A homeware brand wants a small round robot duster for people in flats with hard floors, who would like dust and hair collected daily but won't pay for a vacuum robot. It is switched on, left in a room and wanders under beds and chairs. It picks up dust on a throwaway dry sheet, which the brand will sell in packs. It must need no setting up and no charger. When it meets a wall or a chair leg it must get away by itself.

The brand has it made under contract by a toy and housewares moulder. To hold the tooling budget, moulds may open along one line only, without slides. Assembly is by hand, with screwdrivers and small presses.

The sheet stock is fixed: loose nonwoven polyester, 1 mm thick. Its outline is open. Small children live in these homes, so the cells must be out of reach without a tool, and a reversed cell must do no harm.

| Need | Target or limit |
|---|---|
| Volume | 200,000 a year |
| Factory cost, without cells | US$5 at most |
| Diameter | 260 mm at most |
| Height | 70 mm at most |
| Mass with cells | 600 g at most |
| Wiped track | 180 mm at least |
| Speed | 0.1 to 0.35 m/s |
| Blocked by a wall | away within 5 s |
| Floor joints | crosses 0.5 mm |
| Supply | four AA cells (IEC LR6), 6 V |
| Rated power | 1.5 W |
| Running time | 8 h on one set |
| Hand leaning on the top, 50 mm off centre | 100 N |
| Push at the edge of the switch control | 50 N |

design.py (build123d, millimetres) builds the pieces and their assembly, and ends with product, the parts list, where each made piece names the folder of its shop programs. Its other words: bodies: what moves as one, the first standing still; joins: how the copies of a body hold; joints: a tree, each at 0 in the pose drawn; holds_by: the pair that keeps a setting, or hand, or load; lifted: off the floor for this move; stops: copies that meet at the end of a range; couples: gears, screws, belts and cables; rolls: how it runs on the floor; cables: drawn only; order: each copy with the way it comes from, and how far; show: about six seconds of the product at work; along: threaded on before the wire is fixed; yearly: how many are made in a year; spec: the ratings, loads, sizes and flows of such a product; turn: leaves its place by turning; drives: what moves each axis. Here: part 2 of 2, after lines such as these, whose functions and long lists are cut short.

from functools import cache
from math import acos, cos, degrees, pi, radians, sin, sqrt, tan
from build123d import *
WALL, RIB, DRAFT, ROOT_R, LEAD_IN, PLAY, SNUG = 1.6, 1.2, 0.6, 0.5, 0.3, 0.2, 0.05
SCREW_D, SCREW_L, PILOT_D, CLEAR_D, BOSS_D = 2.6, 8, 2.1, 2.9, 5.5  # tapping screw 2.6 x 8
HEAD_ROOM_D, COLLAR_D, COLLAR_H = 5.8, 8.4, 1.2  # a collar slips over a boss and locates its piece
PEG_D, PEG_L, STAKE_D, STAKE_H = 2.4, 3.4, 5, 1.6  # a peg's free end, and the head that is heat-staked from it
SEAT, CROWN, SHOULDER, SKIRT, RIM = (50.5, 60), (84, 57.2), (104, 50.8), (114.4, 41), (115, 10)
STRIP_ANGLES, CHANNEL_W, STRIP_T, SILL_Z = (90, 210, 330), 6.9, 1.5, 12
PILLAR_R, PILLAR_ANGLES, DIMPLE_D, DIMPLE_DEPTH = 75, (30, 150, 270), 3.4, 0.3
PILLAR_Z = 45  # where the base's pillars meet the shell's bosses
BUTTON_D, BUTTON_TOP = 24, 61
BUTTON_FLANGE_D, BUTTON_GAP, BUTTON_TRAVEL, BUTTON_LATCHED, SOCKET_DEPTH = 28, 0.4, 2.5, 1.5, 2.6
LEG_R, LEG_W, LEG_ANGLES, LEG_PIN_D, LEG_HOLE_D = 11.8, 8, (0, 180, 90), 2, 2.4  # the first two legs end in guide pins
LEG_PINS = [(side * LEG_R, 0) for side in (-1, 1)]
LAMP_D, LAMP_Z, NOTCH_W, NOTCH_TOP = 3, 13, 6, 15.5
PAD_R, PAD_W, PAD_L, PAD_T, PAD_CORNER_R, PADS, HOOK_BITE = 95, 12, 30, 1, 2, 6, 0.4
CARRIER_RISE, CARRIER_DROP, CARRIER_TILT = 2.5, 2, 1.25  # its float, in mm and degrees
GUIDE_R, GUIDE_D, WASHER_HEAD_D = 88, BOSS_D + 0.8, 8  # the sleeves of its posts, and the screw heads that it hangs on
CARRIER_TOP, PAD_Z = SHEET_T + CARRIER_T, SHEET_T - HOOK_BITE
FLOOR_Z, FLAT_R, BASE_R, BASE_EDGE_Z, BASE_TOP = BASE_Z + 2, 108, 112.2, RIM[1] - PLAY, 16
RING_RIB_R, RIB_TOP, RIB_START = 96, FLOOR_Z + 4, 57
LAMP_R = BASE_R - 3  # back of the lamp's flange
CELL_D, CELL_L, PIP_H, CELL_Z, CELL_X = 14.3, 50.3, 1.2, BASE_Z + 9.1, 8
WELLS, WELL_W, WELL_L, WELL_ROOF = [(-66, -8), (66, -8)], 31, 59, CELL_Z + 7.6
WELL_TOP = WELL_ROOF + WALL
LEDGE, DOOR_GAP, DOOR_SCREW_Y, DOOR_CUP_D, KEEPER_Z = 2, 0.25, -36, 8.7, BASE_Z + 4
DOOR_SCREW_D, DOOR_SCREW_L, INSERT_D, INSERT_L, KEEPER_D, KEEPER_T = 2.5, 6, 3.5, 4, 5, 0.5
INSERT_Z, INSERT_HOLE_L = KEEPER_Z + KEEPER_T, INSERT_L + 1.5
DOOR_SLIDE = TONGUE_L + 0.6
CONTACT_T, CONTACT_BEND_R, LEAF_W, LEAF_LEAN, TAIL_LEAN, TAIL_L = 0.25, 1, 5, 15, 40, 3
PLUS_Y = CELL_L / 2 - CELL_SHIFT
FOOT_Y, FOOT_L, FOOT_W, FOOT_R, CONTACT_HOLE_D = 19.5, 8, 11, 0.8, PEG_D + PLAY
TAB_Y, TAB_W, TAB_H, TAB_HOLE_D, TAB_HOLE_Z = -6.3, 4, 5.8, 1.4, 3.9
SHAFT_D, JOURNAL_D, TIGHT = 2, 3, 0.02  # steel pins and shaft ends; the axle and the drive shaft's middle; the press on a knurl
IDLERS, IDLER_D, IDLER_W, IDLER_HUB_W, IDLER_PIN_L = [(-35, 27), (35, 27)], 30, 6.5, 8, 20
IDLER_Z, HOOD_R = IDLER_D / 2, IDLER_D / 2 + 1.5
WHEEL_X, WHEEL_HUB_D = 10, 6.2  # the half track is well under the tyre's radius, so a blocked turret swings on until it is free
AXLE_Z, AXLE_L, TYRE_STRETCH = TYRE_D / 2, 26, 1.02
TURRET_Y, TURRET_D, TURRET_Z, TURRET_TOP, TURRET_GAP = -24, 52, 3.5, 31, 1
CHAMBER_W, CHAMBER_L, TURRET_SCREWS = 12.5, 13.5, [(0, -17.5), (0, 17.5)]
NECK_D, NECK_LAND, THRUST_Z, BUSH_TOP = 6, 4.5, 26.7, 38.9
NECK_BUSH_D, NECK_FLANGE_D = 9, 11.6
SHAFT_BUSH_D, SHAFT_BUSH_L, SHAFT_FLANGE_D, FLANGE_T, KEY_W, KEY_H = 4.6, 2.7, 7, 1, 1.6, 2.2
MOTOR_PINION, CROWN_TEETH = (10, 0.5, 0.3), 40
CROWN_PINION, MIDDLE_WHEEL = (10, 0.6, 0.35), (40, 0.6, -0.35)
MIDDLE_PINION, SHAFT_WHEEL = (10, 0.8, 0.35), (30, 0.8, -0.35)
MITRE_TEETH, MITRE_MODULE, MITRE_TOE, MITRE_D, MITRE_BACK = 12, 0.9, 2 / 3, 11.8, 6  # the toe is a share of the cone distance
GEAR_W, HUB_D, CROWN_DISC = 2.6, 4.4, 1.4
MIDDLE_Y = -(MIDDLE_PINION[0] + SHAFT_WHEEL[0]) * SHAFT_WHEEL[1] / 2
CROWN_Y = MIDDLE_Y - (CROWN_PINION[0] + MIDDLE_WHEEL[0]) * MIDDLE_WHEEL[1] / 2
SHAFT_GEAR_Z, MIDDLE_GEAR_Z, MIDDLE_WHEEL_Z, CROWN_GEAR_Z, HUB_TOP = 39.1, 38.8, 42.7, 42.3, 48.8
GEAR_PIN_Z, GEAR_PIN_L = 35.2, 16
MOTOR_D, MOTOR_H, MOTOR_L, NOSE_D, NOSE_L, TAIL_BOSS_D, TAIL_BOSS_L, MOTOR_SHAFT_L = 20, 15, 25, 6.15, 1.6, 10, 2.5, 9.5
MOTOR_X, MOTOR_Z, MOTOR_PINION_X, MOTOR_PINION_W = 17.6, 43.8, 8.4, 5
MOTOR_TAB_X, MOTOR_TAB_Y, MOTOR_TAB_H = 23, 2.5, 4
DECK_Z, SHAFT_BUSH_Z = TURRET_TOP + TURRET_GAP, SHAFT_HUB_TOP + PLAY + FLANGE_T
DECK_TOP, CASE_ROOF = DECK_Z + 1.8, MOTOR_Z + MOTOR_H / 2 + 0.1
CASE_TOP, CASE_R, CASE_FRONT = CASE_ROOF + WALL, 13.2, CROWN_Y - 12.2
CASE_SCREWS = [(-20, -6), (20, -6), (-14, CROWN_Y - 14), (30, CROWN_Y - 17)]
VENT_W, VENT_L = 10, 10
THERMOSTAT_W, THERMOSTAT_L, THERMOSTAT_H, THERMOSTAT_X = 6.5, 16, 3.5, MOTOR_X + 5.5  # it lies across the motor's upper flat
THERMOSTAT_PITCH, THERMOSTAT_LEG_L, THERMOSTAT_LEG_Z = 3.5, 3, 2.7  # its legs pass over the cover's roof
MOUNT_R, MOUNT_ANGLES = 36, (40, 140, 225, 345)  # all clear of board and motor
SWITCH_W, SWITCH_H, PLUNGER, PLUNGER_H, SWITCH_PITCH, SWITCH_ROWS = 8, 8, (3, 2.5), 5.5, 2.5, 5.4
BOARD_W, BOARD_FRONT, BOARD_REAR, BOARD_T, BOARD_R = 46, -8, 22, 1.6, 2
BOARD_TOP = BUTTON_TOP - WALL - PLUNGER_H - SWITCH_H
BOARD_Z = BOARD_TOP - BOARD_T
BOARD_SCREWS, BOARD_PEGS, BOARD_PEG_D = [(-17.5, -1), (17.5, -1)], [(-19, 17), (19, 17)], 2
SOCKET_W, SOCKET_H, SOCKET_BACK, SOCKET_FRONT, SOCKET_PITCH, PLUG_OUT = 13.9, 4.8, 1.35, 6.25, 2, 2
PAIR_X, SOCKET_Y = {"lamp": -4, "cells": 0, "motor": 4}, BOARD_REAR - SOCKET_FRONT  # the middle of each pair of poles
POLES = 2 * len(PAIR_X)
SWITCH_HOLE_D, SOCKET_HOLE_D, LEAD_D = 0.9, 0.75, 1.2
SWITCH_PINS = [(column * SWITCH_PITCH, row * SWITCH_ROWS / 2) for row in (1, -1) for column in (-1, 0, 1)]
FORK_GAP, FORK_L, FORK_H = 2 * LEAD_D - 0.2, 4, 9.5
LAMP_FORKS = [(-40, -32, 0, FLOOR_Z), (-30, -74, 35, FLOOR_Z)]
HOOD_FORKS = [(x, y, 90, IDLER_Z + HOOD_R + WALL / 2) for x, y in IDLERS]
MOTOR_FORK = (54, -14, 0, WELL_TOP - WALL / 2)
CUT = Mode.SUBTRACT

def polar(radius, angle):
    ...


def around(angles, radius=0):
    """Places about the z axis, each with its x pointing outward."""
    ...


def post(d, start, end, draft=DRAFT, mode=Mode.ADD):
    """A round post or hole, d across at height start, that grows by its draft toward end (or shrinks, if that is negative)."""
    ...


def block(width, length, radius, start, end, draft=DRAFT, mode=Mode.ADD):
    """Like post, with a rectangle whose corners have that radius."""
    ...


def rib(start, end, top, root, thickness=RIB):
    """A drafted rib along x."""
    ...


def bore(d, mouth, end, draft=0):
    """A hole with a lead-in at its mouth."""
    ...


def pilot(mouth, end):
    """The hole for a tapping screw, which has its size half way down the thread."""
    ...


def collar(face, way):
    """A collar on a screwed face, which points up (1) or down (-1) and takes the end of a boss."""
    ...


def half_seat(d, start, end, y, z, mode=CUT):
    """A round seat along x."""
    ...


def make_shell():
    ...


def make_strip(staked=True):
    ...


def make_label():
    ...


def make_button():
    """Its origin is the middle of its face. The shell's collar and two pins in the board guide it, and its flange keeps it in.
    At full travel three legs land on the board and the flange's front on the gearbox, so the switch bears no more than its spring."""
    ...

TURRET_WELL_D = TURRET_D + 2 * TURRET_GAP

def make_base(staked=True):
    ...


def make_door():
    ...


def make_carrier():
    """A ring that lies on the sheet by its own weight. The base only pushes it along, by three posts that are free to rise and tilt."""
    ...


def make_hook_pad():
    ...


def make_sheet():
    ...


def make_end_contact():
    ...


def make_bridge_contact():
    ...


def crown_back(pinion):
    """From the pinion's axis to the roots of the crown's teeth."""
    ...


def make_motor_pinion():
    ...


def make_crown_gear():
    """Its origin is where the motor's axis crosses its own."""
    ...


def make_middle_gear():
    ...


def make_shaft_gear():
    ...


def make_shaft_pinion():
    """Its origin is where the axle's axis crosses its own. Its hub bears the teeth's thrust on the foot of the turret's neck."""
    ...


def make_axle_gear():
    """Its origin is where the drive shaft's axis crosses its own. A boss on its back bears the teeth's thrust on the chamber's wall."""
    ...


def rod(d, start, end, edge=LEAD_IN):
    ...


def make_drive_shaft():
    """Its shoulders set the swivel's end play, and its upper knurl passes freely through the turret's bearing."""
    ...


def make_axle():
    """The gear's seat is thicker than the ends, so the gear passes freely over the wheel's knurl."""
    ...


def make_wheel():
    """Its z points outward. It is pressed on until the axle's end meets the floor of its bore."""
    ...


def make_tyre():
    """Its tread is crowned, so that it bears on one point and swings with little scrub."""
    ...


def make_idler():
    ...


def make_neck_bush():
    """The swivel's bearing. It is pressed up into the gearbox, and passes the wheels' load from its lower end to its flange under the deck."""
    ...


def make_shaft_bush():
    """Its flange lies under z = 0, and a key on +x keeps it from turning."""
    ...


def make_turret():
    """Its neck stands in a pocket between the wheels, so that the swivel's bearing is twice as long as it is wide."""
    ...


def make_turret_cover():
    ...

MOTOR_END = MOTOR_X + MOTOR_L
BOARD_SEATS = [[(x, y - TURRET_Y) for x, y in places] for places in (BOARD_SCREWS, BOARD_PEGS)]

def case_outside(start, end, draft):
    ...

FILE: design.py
def case_inside(end, mode=CUT):
    """Gear chamber, pinion bay and motor bay, from the motor's axis to a floor or roof."""
    bulkhead = MOTOR_X - PLAY - WALL
    with Locations((0, (CASE_FRONT + CASE_R) / 2)):
        block(2 * CASE_R, CASE_R - CASE_FRONT, CASE_R - 0.8, MOTOR_Z, end, -DRAFT, mode)
    with Locations((bulkhead / 2, CROWN_Y)):
        block(bulkhead, MOTOR_D + 2 * PLAY, 0.5, MOTOR_Z, end, -DRAFT, mode)
    with Locations((MOTOR_X + MOTOR_L / 2, CROWN_Y)):
        block(MOTOR_L + 2 * PLAY, MOTOR_D + 2 * PLAY, 0.4, MOTOR_Z, end, -DRAFT, mode)


def motor_seats(mode=CUT):
    half_seat(NOSE_D + SNUG, MOTOR_X - 3, MOTOR_X + 1, CROWN_Y, MOTOR_Z, mode)
    half_seat(TAIL_BOSS_D + SNUG, MOTOR_END - 1, MOTOR_END + 3, CROWN_Y, MOTOR_Z, mode)


def ears(places, start, end, d=COLLAR_D):
    """Flat ears that run from each screw in to the gearbox's wall."""
    for x, y in places:
        root = (0, max(y, CROWN_Y)) if x < MOTOR_X + 5 else (x, CROWN_Y)
        with BuildSketch(Plane.XY.offset(start)) as ear:
            SlotCenterPoint(((x + root[0]) / 2, (y + root[1]) / 2), (x, y), d)
        extrude(ear.sketch, end - start)


BUSH_BOSS_TOP = BUSH_TOP - 0.5


def make_gearbox():
    with BuildPart() as gearbox:
        # The deck closes the turret's well and carries the board.
        with BuildSketch(Plane.XY.offset(DECK_Z)):
            Circle(TURRET_WELL_D / 2 + WALL + 0.4)
            with around(MOUNT_ANGLES, MOUNT_R - 5):
                SlotCenterToCenter(10, COLLAR_D)
            with Locations((0, (BOARD_REAR - TURRET_Y + CASE_R) / 2)):
                RectangleRounded(BOARD_W, BOARD_REAR - TURRET_Y - CASE_R, 4)
        extrude(amount=DECK_TOP - DECK_Z)
        ears(CASE_SCREWS[2:], DECK_Z, DECK_TOP)
        ears(CASE_SCREWS, DECK_TOP, DECK_TOP + 2.5, RIB)
        case_outside(MOTOR_Z, DECK_Z, DRAFT)
        case_inside(DECK_TOP)
        motor_seats()
        with around(MOUNT_ANGLES, MOUNT_R):
            collar(DECK_Z, -1)
            post(CLEAR_D, DECK_Z, DECK_TOP, 0, CUT)
        with Locations(*CASE_SCREWS):
            post(BOSS_D, MOTOR_Z, DECK_TOP)
            pilot(MOTOR_Z, DECK_TOP + 1)

        # The neck bush's boss, with ribs that lead the wheels' load to the walls.
        post(NECK_BUSH_D + 2 * WALL, BUSH_BOSS_TOP, DECK_TOP)
        with around((0, 90, 180, 270)):
            rib(NECK_BUSH_D / 2, CASE_R + 1, BUSH_BOSS_TOP - 0.5, DECK_TOP)
        bore(NECK_BUSH_D, DECK_Z, BUSH_BOSS_TOP, DRAFT)
        for y, top in ((MIDDLE_Y, MIDDLE_GEAR_Z), (CROWN_Y, CROWN_GEAR_Z)):
            with Locations((0, y)):
                post(BOSS_D - 0.5, top - 0.1, DECK_TOP)
                bore(SHAFT_D + SNUG, top - 0.1, GEAR_PIN_Z)
        with Locations((MOTOR_X + MOTOR_L / 2, CROWN_Y)), GridLocations(MOTOR_L - 10, 0, 2, 1):
            block(RIB, MOTOR_D + 1, 0, MOTOR_Z - MOTOR_H / 2, DECK_TOP)
        with Locations((MOTOR_X + MOTOR_L / 2, CROWN_Y)):
            block(VENT_L, VENT_L, 1.5, DECK_Z, DECK_TOP, 0, CUT)  # lets air in under the motor

        with Locations(*BOARD_SEATS[0]):
            post(BOSS_D, BOARD_Z, DECK_TOP)
            pilot(BOARD_Z, DECK_TOP + 1)
        with Locations(*BOARD_SEATS[1]):
            post(BOARD_PEG_D + 1.4, BOARD_Z, DECK_TOP)
            post(BOARD_PEG_D, BOARD_Z, BOARD_TOP, 0)
            post(BOARD_PEG_D, BOARD_TOP, BOARD_TOP + 0.5, -45)
        for (x, front), (_, rear) in zip(*BOARD_SEATS):
            with Locations((x + (0.8 if x > 0 else -0.8), (front + rear) / 2 + 0.5)):
                block(RIB, rear - front - 3, 0, DECK_TOP + 4, DECK_TOP)
    return gearbox.part


def make_gearbox_cover():
    with BuildPart() as cover:
        case_outside(MOTOR_Z, CASE_TOP, -DRAFT)
        ears(CASE_SCREWS, MOTOR_Z, MOTOR_Z + WALL)
        case_inside(CASE_ROOF)
        motor_seats()
        with Locations(*CASE_SCREWS):
            collar(MOTOR_Z, -1)
            post(CLEAR_D, MOTOR_Z, MOTOR_Z + WALL, 0, CUT)
        post(SHAFT_BUSH_D + 2 * RIB, SHAFT_BUSH_Z, CASE_ROOF)
        bore(SHAFT_BUSH_D, SHAFT_BUSH_Z, CASE_ROOF)
        with Locations((SHAFT_BUSH_D / 2 + 0.5, 0)):
            block(2.6, KEY_W, 0, SHAFT_BUSH_Z, SHAFT_BUSH_Z + KEY_H, 0, CUT)
        with Locations((CROWN_TEETH * MOTOR_PINION[1] / 2, CROWN_Y)):
            post(PEG_D, MOTOR_Z + crown_back(MOTOR_PINION) + CROWN_DISC + PLAY, CASE_ROOF)  # keeps the crown from tilting out of mesh
        with Locations((0, MIDDLE_Y), (0, CROWN_Y)):
            post(BOSS_D - 0.5, HUB_TOP + 0.15, CASE_ROOF)
            bore(SHAFT_D + SNUG, HUB_TOP + 0.15, CASE_ROOF)
        with Locations((MOTOR_X + MOTOR_TAB_X - 4.3, CROWN_Y)):
            block(12, 10, 1.5, CASE_ROOF, CASE_TOP, 0, CUT)  # window for the motor's tabs and capacitor
        with Locations((THERMOSTAT_X, CROWN_Y)):
            block(VENT_W, THERMOSTAT_L + 1, 1.5, CASE_ROOF, CASE_TOP, 0, CUT)  # takes the thermostat, and lets the motor's heat out beside it
    return cover.part


def make_board():
    with BuildPart() as board:
        with BuildSketch():
            with Locations((0, (BOARD_FRONT + BOARD_REAR) / 2)):
                RectangleRounded(BOARD_W, BOARD_REAR - BOARD_FRONT, BOARD_R)
            with Locations(*BOARD_SCREWS):
                Circle(CLEAR_D / 2, mode=CUT)
            with Locations(*BOARD_PEGS):
                Circle((BOARD_PEG_D + PLAY) / 2, mode=CUT)
            with Locations(*SWITCH_PINS):
                Circle(SWITCH_HOLE_D / 2, mode=CUT)
            with Locations(*LEG_PINS):
                Circle(LEG_HOLE_D / 2, mode=CUT)
            with Locations((0, SOCKET_Y)), GridLocations(SOCKET_PITCH, 0, POLES, 1):
                Circle(SOCKET_HOLE_D / 2, mode=CUT)
        extrude(amount=BOARD_T)
    return board.part


# ---------------------------------------------------------------- bought parts


def pan_screw(*section):
    with BuildPart() as screw:
        with BuildSketch(Plane.XZ):
            Polygon(*section, align=None)
        revolve(axis=Axis.Z)
        with around((0, 90)):
            block(2.6, 0.6, 0, 1, section[-1][1], 0, CUT)
    return screw.part


TAPPING_SHANK = [(0, -SCREW_L), (0.25, -SCREW_L), (SCREW_D / 2, 2.1 - SCREW_L), (SCREW_D / 2, 0)]


def make_screw():
    return pan_screw(*TAPPING_SHANK, (2.45, 0), (2.45, 1.25), (1.65, 2.15), (0, 2.15))


def make_carrier_screw():
    return pan_screw(*TAPPING_SHANK, (WASHER_HEAD_D / 2, 0), (WASHER_HEAD_D / 2, 0.6), (2.45, 0.6), (2.45, 1.25), (1.65, 2.15), (0, 2.15))


def make_door_screw():
    r = DOOR_SCREW_D / 2
    return pan_screw((0, -DOOR_SCREW_L), (r - 0.3, -DOOR_SCREW_L), (r, 0.3 - DOOR_SCREW_L), (r, 0), (2.5, 0), (2.5, 0.95), (1.45, 2.1), (0, 2.1))


def sleeve(d, hole, start, end):
    with BuildPart() as body:
        post(d, start, end, 0)
        post(hole, start, end, 0, CUT)
    return body.part


def make_door_insert():
    return sleeve(INSERT_D, DOOR_SCREW_D, 0, -INSERT_L)


def make_screw_keeper():
    return sleeve(KEEPER_D, DOOR_SCREW_D - SNUG, 0, KEEPER_T)


def make_gear_pin():
    return rod(SHAFT_D, 0, GEAR_PIN_L, 0.2)


def make_idler_pin():
    return rod(SHAFT_D, 0, IDLER_PIN_L, 0.2)


def make_cell():
    with BuildPart() as cell:
        add(rod(CELL_D, 0, CELL_L - PIP_H, 0.4))
        post(5.1, CELL_L - PIP_H, CELL_L, 0)
    return cell.part


def make_motor():
    """Shaft along +z from the front face; the tabs stand on the flat at +y."""
    with BuildPart() as motor:
        with BuildSketch():
            Circle(MOTOR_D / 2)
            Rectangle(MOTOR_D, MOTOR_H, mode=Mode.INTERSECT)
        extrude(amount=-MOTOR_L)
        post(NOSE_D, 0, NOSE_L, 0)
        post(TAIL_BOSS_D, -MOTOR_L, -MOTOR_L - TAIL_BOSS_L, 0)
        with Locations((0, (MOTOR_H + MOTOR_TAB_H) / 2, -MOTOR_TAB_X)), GridLocations(2 * MOTOR_TAB_Y, 0, 2, 1):
            Box(2, MOTOR_TAB_H, 0.3)
        post(SHAFT_D + 0.06, -MOTOR_L - 1, NOSE_L, 0, CUT)
    return motor.part


def make_rotor():
    return rod(SHAFT_D, -MOTOR_L - 0.9, MOTOR_SHAFT_L)


def make_capacitor():
    """A disc whose two legs end on x = 0."""
    with BuildPart() as capacitor:
        with Locations((-6, 0)):
            add(rod(6, -1, 1, 0.5))
        with Locations(*[Location((0, side * MOTOR_TAB_Y, 0), (0, -90, 0)) for side in (-1, 1)]):
            post(0.5, 0, 6, 0)
    return capacitor.part


def make_thermostat():
    """Its origin is the middle of the face that lies on the motor."""
    with BuildPart() as thermostat:
        block(THERMOSTAT_W, THERMOSTAT_L, 0.5, 0, THERMOSTAT_H, 0)
        with Locations((0, (THERMOSTAT_L + THERMOSTAT_LEG_L - 1) / 2)), GridLocations(THERMOSTAT_PITCH, 0, 2, 1):
            block(1, THERMOSTAT_LEG_L + 1, 0, THERMOSTAT_LEG_Z - 0.2, THERMOSTAT_LEG_Z + 0.2, 0)
    return thermostat.part


def make_switch():
    with BuildPart() as switch:
        block(SWITCH_W, SWITCH_W, 0.4, 0, SWITCH_H, 0)
        block(PLUNGER[0] + 0.1, PLUNGER[1] + 0.1, 0, SWITCH_H - 3.3 - BUTTON_TRAVEL, SWITCH_H, 0, CUT)
        with Locations(*SWITCH_PINS):
            post(SWITCH_HOLE_D - 0.2, 0, -3.2, 0)
    return switch.part


def make_plunger():
    with BuildPart() as plunger:
        block(*PLUNGER, 0, SWITCH_H - 3, SWITCH_H + PLUNGER_H, 0)
    return plunger.part


def plug_nose(mode, grip=0):
    """The part of a plug that enters its socket, with its key."""
    depth = SOCKET_FRONT - 1.4
    with Locations((0, SOCKET_FRONT - depth / 2)):
        block(SOCKET_W - 1.1 + grip, depth, 0, 0.6 - grip / 2, SOCKET_H - 0.6 + grip / 2, 0, mode)
        block(1, depth, 0, SOCKET_H - 0.6, SOCKET_H, 0, mode)


def make_socket():
    with BuildPart() as socket:
        with Locations((0, (SOCKET_FRONT - SOCKET_BACK) / 2)):
            block(SOCKET_W, SOCKET_FRONT + SOCKET_BACK, 0, 0, SOCKET_H, 0)
        plug_nose(CUT)
        with GridLocations(SOCKET_PITCH, 0, POLES, 1):
            post(SOCKET_HOLE_D - 0.15, 0, -3.4, 0)
    return socket.part


def make_plug():
    with BuildPart() as plug:
        plug_nose(Mode.ADD, SNUG)
        with Locations((0, SOCKET_FRONT + PLUG_OUT / 2)):
            block(SOCKET_W - 0.1, PLUG_OUT, 0, 0.3, SOCKET_H, 0)
    return plug.part


def make_lamp():
    with BuildPart() as lamp:
        post(LAMP_D, 0, 5.15, 0)
        fillet(lamp.edges().sort_by(Axis.Z)[-1], 1.45)
        post(3.8, 0, 1, 0)
        with GridLocations(2.5, 0, 2, 1):
            block(0.5, 0.5, 0, -4, 0, 0)
    return lamp.part


# ---------------------------------------------------------------- places

DRIVE = Pos(0, TURRET_Y)
TO_RIGHT, TO_LEFT, TO_FRONT, TO_REAR, DOWN = Rot(0, 90, 0), Rot(0, -90, 0), Rot(90, 0, 0), Rot(-90, 0, 0), Rot(180, 0, 0)  # where a piece's z points
MOTOR_PLACE = DRIVE * Pos(MOTOR_X, CROWN_Y, MOTOR_Z) * TO_LEFT * Rot(0, 0, -90)
CELL_ROWS = [(x + side * CELL_X, y, side) for x, y in WELLS for side in (-1, 1)]  # side -1 has its plus pole to the rear

if __name__ == "__main__":
    screw, strip, door, cell, pad = make_screw(), make_strip(), make_door(), make_cell(), make_hook_pad()
    end_contact, bridge_contact, carrier_screw = make_end_contact(), make_bridge_contact(), make_carrier_screw()
    door_screw, door_insert, screw_keeper = make_door_screw(), make_door_insert(), make_screw_keeper()
    wheel, tyre, idler, idler_pin, gear_pin = make_wheel(), make_tyre(), make_idler(), make_idler_pin(), make_gear_pin()
    assembly = Compound(children=[
        Location() * make_base(),  # Base-1
        Location() * make_shell(),  # Shell-1
        *[Rot(0, 0, angle) * strip for angle in STRIP_ANGLES],  # Strip
        Pos(0, 0, SEAT[1]) * make_label(),  # Label-1
        Pos(0, 0, BUTTON_TOP) * make_button(),  # Button-1
        Pos(0, -LAMP_R, LAMP_Z) * TO_FRONT * make_lamp(),  # Lamp-1
        *[Pos(x, y) * door for x, y in WELLS],  # Battery door
        *[Pos(x, y + FOOT_Y, WELL_TOP) * end_contact for x, y, _ in CELL_ROWS],  # End contact
        *[Pos(x, y - FOOT_Y, WELL_TOP) * Rot(0, 0, 180) * bridge_contact for x, y in WELLS],  # Bridge contact
        *[Pos(x, y + side * (CELL_L - PLUS_Y), CELL_Z) * (TO_FRONT if side > 0 else TO_REAR) * cell for x, y, side in CELL_ROWS],  # Cell
        Location() * make_carrier(),  # Carrier-1
        *[Rot(0, 0, k * 360 / PADS) * Pos(PAD_R, 0, PAD_Z) * pad for k in range(PADS)],  # Hook pad
        Location() * make_sheet(),  # Sheet-1
        *[Pos(x, y, IDLER_Z) * TO_RIGHT * idler for x, y in IDLERS],  # Idler
        *[Pos(x - IDLER_PIN_L / 2, y, IDLER_Z) * TO_RIGHT * idler_pin for x, y in IDLERS],  # Idler pin
        DRIVE * make_turret(),  # Turret-1
        DRIVE * make_turret_cover(),  # Turret cover-1
        DRIVE * make_neck_bush(),  # Neck bush-1
        DRIVE * Pos(0, 0, SHAFT_BUSH_Z) * make_shaft_bush(),  # Shaft bush-1
        DRIVE * Pos(0, 0, AXLE_Z) * TO_RIGHT * make_axle(),  # Axle-1
        DRIVE * Pos(0, 0, AXLE_Z) * TO_LEFT * Rot(0, 0, 180 / MITRE_TEETH) * make_axle_gear(),  # Axle gear-1
        *[DRIVE * Pos(x, 0, AXLE_Z) * (TO_RIGHT if x > 0 else TO_LEFT) * wheel for x in (-WHEEL_X, WHEEL_X)],  # Wheel
        *[DRIVE * Pos(x, 0, AXLE_Z) * TO_RIGHT * tyre for x in (-WHEEL_X, WHEEL_X)],  # Tyre
        DRIVE * make_drive_shaft(),  # Drive shaft-1
        DRIVE * Pos(0, 0, AXLE_Z) * make_shaft_pinion(),  # Shaft pinion-1
        DRIVE * Pos(0, 0, SHAFT_GEAR_Z) * Rot(0, 0, 180 / SHAFT_WHEEL[0]) * make_shaft_gear(),  # Shaft gear-1
        DRIVE * Pos(0, MIDDLE_Y, MIDDLE_GEAR_Z) * make_middle_gear(),  # Middle gear-1
        DRIVE * Pos(0, CROWN_Y, MOTOR_Z) * make_crown_gear(),  # Crown gear-1
        *[DRIVE * Pos(0, y, GEAR_PIN_Z) * gear_pin for y in (MIDDLE_Y, CROWN_Y)],  # Gear pin
        DRIVE * make_gearbox(),  # Gearbox-1
        DRIVE * make_gearbox_cover(),  # Gearbox cover-1
        MOTOR_PLACE * make_motor(),  # Motor-1
        MOTOR_PLACE * make_rotor(),  # Rotor-1
        DRIVE * Pos(MOTOR_PINION_X, CROWN_Y, MOTOR_Z) * TO_RIGHT * Rot(0, 0, 180 / MOTOR_PINION[0]) * make_motor_pinion(),  # Motor pinion-1
        DRIVE * Pos(MOTOR_X + MOTOR_TAB_X - 0.15, CROWN_Y, CASE_TOP - 0.2) * make_capacitor(),  # Capacitor-1
        DRIVE * Pos(THERMOSTAT_X, CROWN_Y, MOTOR_Z + MOTOR_H / 2) * make_thermostat(),  # Thermostat-1
        Pos(0, 0, BOARD_Z) * make_board(),  # Board-1
        Pos(0, 0, BOARD_TOP) * make_switch(),  # Switch-1
        Pos(0, 0, BOARD_TOP) * make_plunger(),  # Plunger-1
        Pos(0, SOCKET_Y, BOARD_TOP) * make_socket(),  # Socket-1
        Pos(0, SOCKET_Y, BOARD_TOP) * make_plug(),  # Plug-1
        *[DRIVE * Pos(x, y, AXLE_Z - WALL) * DOWN * screw for x, y in TURRET_SCREWS],  # Turret screw
        *[DRIVE * Pos(x, y, MOTOR_Z + WALL) * screw for x, y in CASE_SCREWS],  # Cover screw
        *[DRIVE * Pos(*polar(MOUNT_R, angle), DECK_TOP) * screw for angle in MOUNT_ANGLES],  # Drive screw
        *[Pos(x, y, BOARD_TOP) * screw for x, y in BOARD_SCREWS],  # Board screw
        *[Pos(*polar(PILLAR_R, angle), PILLAR_Z - WALL) * DOWN * screw for angle in PILLAR_ANGLES],  # Shell screw
        *[Pos(*polar(GUIDE_R, angle), RIB_TOP + CARRIER_DROP) * carrier_screw for angle in PILLAR_ANGLES],  # Carrier screw
        *[Pos(x, y + DOOR_SCREW_Y, KEEPER_Z - WALL) * DOWN * door_screw for x, y in WELLS],  # Door screw
        *[Pos(x, y + DOOR_SCREW_Y, KEEPER_Z) * screw_keeper for x, y in WELLS],  # Screw keeper
        *[Pos(x, y + DOOR_SCREW_Y, INSERT_Z) * DOWN * door_insert for x, y in WELLS],  # Door insert
    ])


def copies(piece, count):
    return [f"{piece}-{k + 1}" for k in range(count)]


def made(folder, material, finish, **more):
    return {"folder": folder, "material": material, "finish": finish, **more}


def put(what, way, travel, **more):
    return {"put": [what] if isinstance(what, str) else what, "from": way, "travel": travel, **more}


def hinge(name, on, at, axis, **more):
    return {"name": name, "type": "hinge", "on": on, "moves": name, "at": at, "axis": axis, **more}


def lead(colour, *points):
    """A 26 AWG wire through these points. Where it is held, a point has the wire's way as a fourth value."""
    corners = [Vector(*p[:3]) for p in points]
    legs = [(b - a).normalized() for a, b in zip(corners, corners[1:])]
    ways = [p[3] if len(p) > 3 else list((legs[k - 1] + legs[k]).normalized()) for k, p in enumerate(points)]
    return {"d": LEAD_D, "finish": f"{colour} plastic", "through": [["body", list(p[:3]), way] for p, way in zip(points, ways)]}


def from_plug(name, side):
    return PAIR_X[name] + side * SOCKET_PITCH / 2, BOARD_REAR + PLUG_OUT, BOARD_TOP + SOCKET_H / 2, REAR


def on_tab(row, way):
    """Where a lead is soldered to an end contact."""
    return CELL_ROWS[row][0], CELL_ROWS[row][1] + FOOT_Y + TAB_Y + CONTACT_T / 2, WELL_TOP + TAB_HOLE_Z, way


def in_fork(fork, side, way):
    """Where a lead enters and leaves a fork, on one side of its gap and in one of its two ways."""
    x, y, heading, root = fork
    middle, along = Vector(x, y, root + FORK_H - 3) + Vector(*polar(side * FORK_GAP / 4, heading)), Vector(*polar(way, heading + 90))
    return [(*(middle + along * end * FORK_L / 2), list(along)) for end in (-1, 1)]


def cell_lead(side, colour, row):
    fork = in_fork(HOOD_FORKS[side > 0], 1, -side)
    return lead(colour, from_plug("cells", side), (side * 8, 36, 42), (side * 20, 33, 36), *fork, (side * 56, 28, 29), (side * 71, 20, 26), on_tab(row, FRONT))


def link_lead(colour):
    left, right = (in_fork(fork, -1, -1) for fork in HOOD_FORKS)
    return lead(colour, on_tab(1, REAR), (-53, 21, 28), *left, (0, 27, 26), *right, (53, 21, 28), on_tab(2, FRONT))


def lamp_lead(side, colour):
    apart = side * LEAD_D * 0.6
    way = [(-20, 34 - apart, 46), (-33 + 1.3 * apart, 25, 43), (-40 + apart, 2, 31), (-40 + apart, -17, 15)]
    forks = [point for fork in LAMP_FORKS for point in in_fork(fork, side, -1)]
    return lead(colour, from_plug("lamp", -side), *way, *forks, (-11 + apart, -88 + apart, LAMP_Z - 1), (side * 1.25, 4 - LAMP_R, LAMP_Z, FRONT))


def motor_lead(side, colour):
    tab = MOTOR_X + MOTOR_TAB_X + 0.15, TURRET_Y + CROWN_Y + side * MOTOR_TAB_Y, CASE_TOP + 1.3, LEFT
    down, up = [(20, 35 - side, 48), (34 - side, 25, 46), (49 - side, 5, 34)], [(56 - side, -32, 33), (57 - 1.5 * side, tab[1] + 5, 48)]
    if side > 0:  # this lead goes to the thermostat first
        up, tab = [(50, -28, 37), (36, -33, 49), (26, -35.5, 54)], on_thermostat(-1, FRONT)
    return lead(colour, from_plug("motor", side), *down, *in_fork(MOTOR_FORK, -side, -1), *up, tab)


def on_thermostat(side, way):
    """Where a lead is soldered to one of the thermostat's legs."""
    y = TURRET_Y + CROWN_Y + THERMOSTAT_L / 2 + THERMOSTAT_LEG_L
    return THERMOSTAT_X + side * THERMOSTAT_PITCH / 2, y, MOTOR_Z + MOTOR_H / 2 + THERMOSTAT_LEG_Z, way


def thermostat_lead(colour):
    """From the thermostat on to the edge of the motor's rear tab."""
    tab = MOTOR_X + MOTOR_TAB_X, TURRET_Y + CROWN_Y + MOTOR_TAB_Y + 1, CASE_TOP + 1.3, FRONT
    return lead(colour, on_thermostat(1, REAR), (32.5, -37.5, 54.2), (40, -44.5, 54.3), tab)


UP, BELOW, RIGHT, LEFT, REAR, FRONT = [0, 0, 1], [0, 0, -1], [1, 0, 0], [-1, 0, 0], [0, 1, 0], [0, -1, 0]
SCREWS = ("Turret screw", "Cover screw", "Drive screw", "Board screw", "Shell screw")
MOTOR = {"bought": "DC motor, size 130, 6 V 0.25 A 1.5 W, 9100 rpm, knurled shaft", "material": "steel", "finish": "zinc steel"}
SWITCH = {"bought": "latching push switch 8 x 8, two poles, 30 V 1 A, with return spring", "material": "PA6"}
WHITE, TEAL = "#f1f1f4 plastic", "#12949b plastic"
RUN = 3 * 360

product = {
    "name": "Floor duster",
    "yearly": 200000,
    "pieces": {
        "Shell": made("shell", "ABS", WHITE),
        "Strip": made("strip", "ABS", TEAL, set=True),
        "Label": made("label", "PET", "#c6c6a0 plastic"),
        "Button": made("button", "ABS", TEAL),
        "Base": made("base", "ABS", WHITE, set=True),
        "Battery door": made("battery_door", "ABS", WHITE),
        "End contact": made("end_contact", "spring steel", "nickel", flexible=True),
        "Bridge contact": made("bridge_contact", "spring steel", "nickel", flexible=True),
        "Carrier": made("carrier", "ABS", WHITE),
        "Hook pad": made("hook_pad", "fabric", "light grey fabric"),  # nylon hook tape, self-adhesive
        "Sheet": made("sheet", "felt", "white felt"),  # nonwoven polyester
        "Idler": made("idler", "acetal (POM)", "black plastic"),
        "Turret": made("turret", "PA6", "dark grey plastic"),
        "Turret cover": made("turret_cover", "PA6", "dark grey plastic"),
        "Neck bush": made("neck_bush", "acetal (POM)", "white plastic"),
        "Shaft bush": made("shaft_bush", "acetal (POM)", "white plastic"),
        "Axle": made("axle", "cold-heading steel C10C", "nickel"),
        "Axle gear": made("axle_gear", "acetal (POM)", "white plastic"),
        "Wheel": made("wheel", "ABS", WHITE),
        "Tyre": made("tyre", "rubber NR", "grey rubber"),
        "Drive shaft": made("drive_shaft", "cold-heading steel C10C", "nickel"),
        "Shaft pinion": made("shaft_pinion", "PA6", "#e8dfc0 plastic"),
        "Shaft gear": made("shaft_gear", "PA6", "#e8dfc0 plastic"),
        "Middle gear": made("middle_gear", "acetal (POM)", "white plastic"),
        "Crown gear": made("crown_gear", "PA6", "#e8dfc0 plastic"),
        "Motor pinion": made("motor_pinion", "acetal (POM)", "white plastic"),
        "Gearbox": made("gearbox", "ABS", "dark grey plastic"),
        "Gearbox cover": made("gearbox_cover", "ABS", "dark grey plastic"),
        "Board": made("board", "FR4", "green"),
        "Motor": {**MOTOR, "grams": 16.6},
        "Rotor": {**MOTOR, "grams": 0.9},
        "Capacitor": {"bought": "ceramic disc capacitor 100 nF 50 V", "material": "ceramic", "finish": "orange plastic", "grams": 0.2},
        "Thermostat": {"bought": "bimetal thermostat 16 x 6.5 x 3.5 in a film sleeve, opens at 70 C and closes when cool, 2 A", "material": "steel", "finish": "zinc steel", "grams": 1},
        "Switch": {**SWITCH, "finish": "black plastic", "grams": 0.7},
        "Plunger": {**SWITCH, "finish": "blue plastic", "grams": 0.1},
        "Socket": {"bought": "JST PH socket S6B-PH-K, 6 poles, 2 A", "material": "PA6", "finish": "white plastic", "grams": 0.5},
        "Plug": {"bought": "JST PH plug PHR-6, 6 poles, 2 A", "material": "PA6", "finish": "white plastic", "grams": 0.3},
        "Lamp": {"bought": "LED 3", "finish": "red plastic"},
        "Cell": {"bought": "CELL AA"},
        "Gear pin": {"bought": f"ISO2338 {SHAFT_D}x{GEAR_PIN_L}"},
        "Idler pin": {"bought": f"ISO2338 {SHAFT_D}x{IDLER_PIN_L}"},
        **{name: {"bought": f"TAPPING {SCREW_D}x{SCREW_L}"} for name in SCREWS},
        "Carrier screw": {"bought": f"washer-head tapping screw {SCREW_D} x {SCREW_L}, head {WASHER_HEAD_D}", "material": "steel", "finish": "zinc steel", "grams": 0.7,
                          "threads": [{"male": True, "d": SCREW_D, "pitch": -0.9, "from": [0, 0, 0], "to": [0, 0, -SCREW_L]}]},
        "Door screw": {"bought": f"ISO7045 M{DOOR_SCREW_D}x{DOOR_SCREW_L}"},
        "Door insert": {"bought": f"INSERT M{DOOR_SCREW_D}x{INSERT_L}"},
        "Screw keeper": {"bought": f"push-on retaining washer for M{DOOR_SCREW_D}, nylon", "material": "PA6", "finish": "white plastic", "grams": 0.01},
    },
    "bodies": {
        "body": ["Base-1"],
        "button": ["Button-1", "Plunger-1"],
        "carrier": ["Carrier-1", "Sheet-1", *copies("Hook pad", PADS), *copies("Carrier screw", 3)],
        "turret": ["Turret-1", "Turret cover-1", *copies("Turret screw", 2)],
        "axle": ["Axle-1", "Axle gear-1", *copies("Wheel", 2), *copies("Tyre", 2)],
        "drive shaft": ["Drive shaft-1", "Shaft pinion-1", "Shaft gear-1"],
        "middle gear": ["Middle gear-1"],
        "crown gear": ["Crown gear-1"],
        "motor": ["Rotor-1", "Motor pinion-1"],
        "left idler": ["Idler-1"],
        "right idler": ["Idler-2"],
    },
    "joins": [
        *[[name, "Shell-1", "stake"] for name in copies("Strip", 3)],
        ["Label-1", "Shell-1", "glue"],
        ["Button-1", "Plunger-1", "press"],
        ["Lamp-1", "Base-1", "glue"],
        *[["Base-1", name, "stake"] for name in copies("End contact", 4) + copies("Bridge contact", 2)],
        ["Neck bush-1", "Gearbox-1", "press"],
        *[[name, "Base-1", "press"] for name in copies("Door insert", 2)],  # heat-set; its hole is drawn as melted
        *[[keeper, screw, "press"] for keeper, screw in zip(copies("Screw keeper", 2), copies("Door screw", 2))],  # keeps the screw in its door
        *[[name, "Carrier-1", "glue"] for name in copies("Hook pad", PADS)],
        *[["Sheet-1", name, "sew"] for name in copies("Hook pad", PADS)],  # hook and loop: the hooks catch the sheet's fibres
        *[[name, "Base-1", "snap"] for name in copies("Idler pin", 2)],
        *[[name, "Axle-1", "press"] for name in ("Axle gear-1", *copies("Wheel", 2))],  # on knurls that are rolled but not drawn
        *[[tyre, wheel, "press"] for tyre, wheel in zip(copies("Tyre", 2), copies("Wheel", 2))],  # stretched over the bead; load and play take back the 0.2 that this adds to its radius
        *[[name, "Drive shaft-1", "press"] for name in ("Shaft pinion-1", "Shaft gear-1")],  # on knurls that are rolled but not drawn
        ["Motor pinion-1", "Rotor-1", "press"],  # on the motor's knurl, which isn't drawn
        ["Capacitor-1", "Motor-1", "solder"],
        ["Thermostat-1", "Motor-1", "glue"],  # a silicone that conducts heat
        *[[name, "Board-1", "solder"] for name in ("Switch-1", "Socket-1")],
        ["Plug-1", "Socket-1", "press"],  # held by its friction lock
    ],

    "joints": [
        {"name": "button", "type": "slide", "on": "body", "moves": "button", "at": [0, 0, BUTTON_TOP], "axis": BELOW, "range": [0, BUTTON_TRAVEL], "holds_by": ["Switch-1", "Plunger-1"]},
        # The floor holds the carrier up, and its 0.5 N press the sheet; lifted, it hangs on its screws. It leans sideways too
        {"name": "carrier", "type": "turn-slide", "on": "body", "moves": "carrier", "at": [0, 0, CARRIER_TOP], "axis": UP, "about": RIGHT,
         "range": {"slide": [-CARRIER_DROP, CARRIER_RISE], "turn": [-CARRIER_TILT, CARRIER_TILT]}, "holds_by": "load", "lifted": True},
        hinge("drive shaft", "body", [0, TURRET_Y, SHAFT_GEAR_Z], UP),
        # The turret is a differential: while both tyres grip, the shaft turns within it and the wheels roll; at about 16 mN m one
        # tyre slips, and it swings round. It bears in the neck bush, but its angle is counted from the shaft
        hinge("turret", "drive shaft", [0, TURRET_Y, DECK_Z], UP, holds_by="load"),
        hinge("axle", "turret", [0, TURRET_Y, AXLE_Z], RIGHT),
        hinge("middle gear", "body", [0, TURRET_Y + MIDDLE_Y, MIDDLE_WHEEL_Z], UP),
        hinge("crown gear", "body", [0, TURRET_Y + CROWN_Y, MOTOR_Z], UP),
        hinge("motor", "body", [MOTOR_X, TURRET_Y + CROWN_Y, MOTOR_Z], RIGHT),
        *[hinge(name, "body", [x, y, IDLER_Z], RIGHT) for name, (x, y) in zip(("left idler", "right idler"), IDLERS)],
    ],
    "stops": [
        {"joint": "button", "at": BUTTON_TRAVEL, "between": ["Button-1", "Board-1"]},  # the upper stop is the switch's own
        {"joint": "carrier.slide", "at": CARRIER_RISE, "between": ["Carrier-1", "Base-1"]},
        {"joint": "carrier.slide", "at": -CARRIER_DROP, "between": ["Carrier screw-1", "Base-1"]},
    ],
    "couples": [
        {"follows": "axle", "drive": "turret", "ratio": -1, "between": ["Axle gear-1", "Shaft pinion-1"]},
        {"follows": "middle gear", "drive": "drive shaft", "ratio": -SHAFT_WHEEL[0] / MIDDLE_PINION[0], "between": ["Middle gear-1", "Shaft gear-1"]},
        {"follows": "crown gear", "drive": "middle gear", "ratio": -MIDDLE_WHEEL[0] / CROWN_PINION[0], "between": ["Crown gear-1", "Middle gear-1"]},
        {"follows": "motor", "drive": "crown gear", "ratio": -CROWN_TEETH / MOTOR_PINION[0], "between": ["Motor pinion-1", "Crown gear-1"]},
    ],
    # The motor gives 1 mN m at 4500 rpm and 2 stalled: 48 to 1 at 71% to the shaft, and 1 to 1 on to the wheels (30 mN m, 0.14 m/s).
    "drives": [{"joint": "drive shaft", "by": ["Motor-1", "Rotor-1"], "rated": 0.034, "peak": 0.068, "speed": 560, "brake": False}],
    # It runs wherever the turret points, and the body trails behind
    "rolls": {"along": FRONT, "wheels": [["axle", "Tyre-1", "Tyre-2"], ["left idler", "Idler-1"], ["right idler", "Idler-2"]], "driven_by": "axle"},
    # One rail: 6 V from four AA cells in series, on 26 AWG leads and one keyed six-pole plug of 2 A. It gives 0.11 A while
    # the robot wipes, up to 0.25 A for the half second of a turn, and 0.43 A to a stalled motor.
    # Cells: the link lead joins the wells; red and black go to the plug's middle poles, the board's resettable fuse and the switch.
    # The fuse holds 0.2 A and trips by 0.4 A, so it lets a turn pass and cuts a stall off on fresh cells.
    # On worn cells the thermostat does that: it lies in the motor's black lead and opens when the motor reaches 70 C.
    # Motor: switched directly, from the right poles. Lamp: 9 mA through the board's resistor, from the left poles.
    # The button is the stop: it opens the plus line. There is no brake, encoder or sensor.
    "cables": [
        cell_lead(-1, "red", 0),
        cell_lead(1, "black", 3),
        link_lead("yellow"),
        motor_lead(-1, "red"),
        motor_lead(1, "black"),
        thermostat_lead("black"),
        lamp_lead(1, "red"),
        lamp_lead(-1, "black"),
    ],
    "order": [
        *[{"group": f"wheel {k}", "steps": [{"put": [f"Wheel-{k}"]}, put(f"Tyre-{k}", way, 10)]} for k, way in ((1, LEFT), (2, RIGHT))],
        {"group": "axle", "steps": [{"put": ["Axle-1"]}, put("Axle gear-1", LEFT, 20), put("@wheel 1", LEFT, 12), put("@wheel 2", RIGHT, 12)]},
        {"group": "shaft", "steps": [{"put": ["Drive shaft-1"]}, put("Shaft pinion-1", BELOW, 10)]},
        {"group": "motor", "steps": [{"put": ["Motor-1", "Rotor-1"]}, put("Motor pinion-1", LEFT, 10), put("Capacitor-1", UP, 10)]},
        {"group": "gearbox", "steps": [{"put": ["Gearbox-1"]}, put("Neck bush-1", BELOW, 12)]},
        {"group": "cover", "steps": [{"put": ["Gearbox cover-1"]}, put("Shaft bush-1", BELOW, 10)]},  # grease keeps the bush in until the case is closed
        {"group": "drive", "steps": [
            {"put": ["Turret-1"]},
            put("@shaft", BELOW, 42),
            put("@gearbox", UP, 28),
            put("Shaft gear-1", UP, 16),
            put("@axle", BELOW, 18),
            put("Turret cover-1", BELOW, 20),
            put(copies("Turret screw", 2), BELOW, 24),
            put(copies("Gear pin", 2), UP, 20),
            put("Middle gear-1", UP, 16),
            put("@motor", UP, 20),
            put("Crown gear-1", UP, 16),
            put("@cover", UP, 16),
            put(copies("Cover screw", 4), UP, 22),
            put("Thermostat-1", UP, 12),
        ]},
        {"group": "board", "steps": [{"put": ["Board-1"]}, put(["Switch-1", "Plunger-1"], UP, 8), put("Socket-1", UP, 20)]},
        *[{"group": f"idler {k}", "steps": [{"put": [f"Idler-{k}"]}, put(f"Idler pin-{k}", RIGHT, 18)]} for k in (1, 2)],
        {"group": "shell", "steps": [{"put": ["Shell-1"]}, put(copies("Strip", 3), UP, 52), put("Label-1", UP, 10)]},
        {"group": "carrier", "steps": [{"put": ["Carrier-1"]}, put(copies("Hook pad", PADS), BELOW, 8)]},
        *[{"group": f"door {k}", "steps": [{"put": [f"Battery door-{k}"]}, put(f"Screw keeper-{k}", UP, 8)]} for k in (1, 2)],
        {"put": ["Base-1"]},
        put(copies("Door insert", 2), BELOW, 14),
        put(copies("End contact", 4) + copies("Bridge contact", 2), UP, 40),
        put("@idler 1", BELOW, 30),
        put("@idler 2", BELOW, 30),
        put("@carrier", BELOW, 18),
        put(copies("Carrier screw", 3), UP, 42),
        put("Lamp-1", UP, 44),
        put("@drive", UP, 50),
        put(copies("Drive screw", len(MOUNT_ANGLES)), UP, 32),
        put("@board", UP, 18),
        put(copies("Board screw", 2), UP, 24),
        put("Plug-1", REAR, 10),
        put("Button-1", UP, 20),
        put("@shell", UP, 56),
        put(copies("Shell screw", 3), BELOW, 56),
        put(copies("Cell", 4), BELOW, 26),
        *[{"put": [f"@door {k + 1}"], "turn": {"at": [x, y + WELL_L / 2 + LEDGE, FLOOR_Z], "axis": RIGHT, "angle": 9}, "path": [[0, -DOOR_SLIDE, -0.45], [0, 0, -14]]}
          for k, (x, y) in enumerate(WELLS)],
        put(copies("Door screw", 2), BELOW, 16),
        put("Sheet-1", BELOW, 8),
    ],
    "show": [
        {"move": {"button": BUTTON_TRAVEL}, "seconds": 0.4},
        {"light": True, "move": {"button": BUTTON_LATCHED}, "seconds": 0.3},
        {"move": {"drive shaft": RUN, "turret": -RUN}, "seconds": 2.2, "steady": True},
        {"move": {"drive shaft": RUN + 360}, "seconds": 1},
        {"move": {"drive shaft": 2 * RUN + 360, "turret": -2 * RUN}, "seconds": 2.2, "steady": True},
    ],
    "spec": {
        "size": [2 * RIM[0], 2 * RIM[0], BUTTON_TOP],
        "grams": 430,
        "volts": 6,
        "watts": 1.5,
        "run_hours": 8,
        "loads": [{"on": "Shell-1", "newtons": 100, "way": BELOW, "at": [0, SEAT[0], SEAT[1]]}, {"on": "Button-1", "newtons": 50, "way": BELOW, "at": [BUTTON_D / 2 - 1, 0, BUTTON_TOP]}],  # a hand leaning on it
    },
}
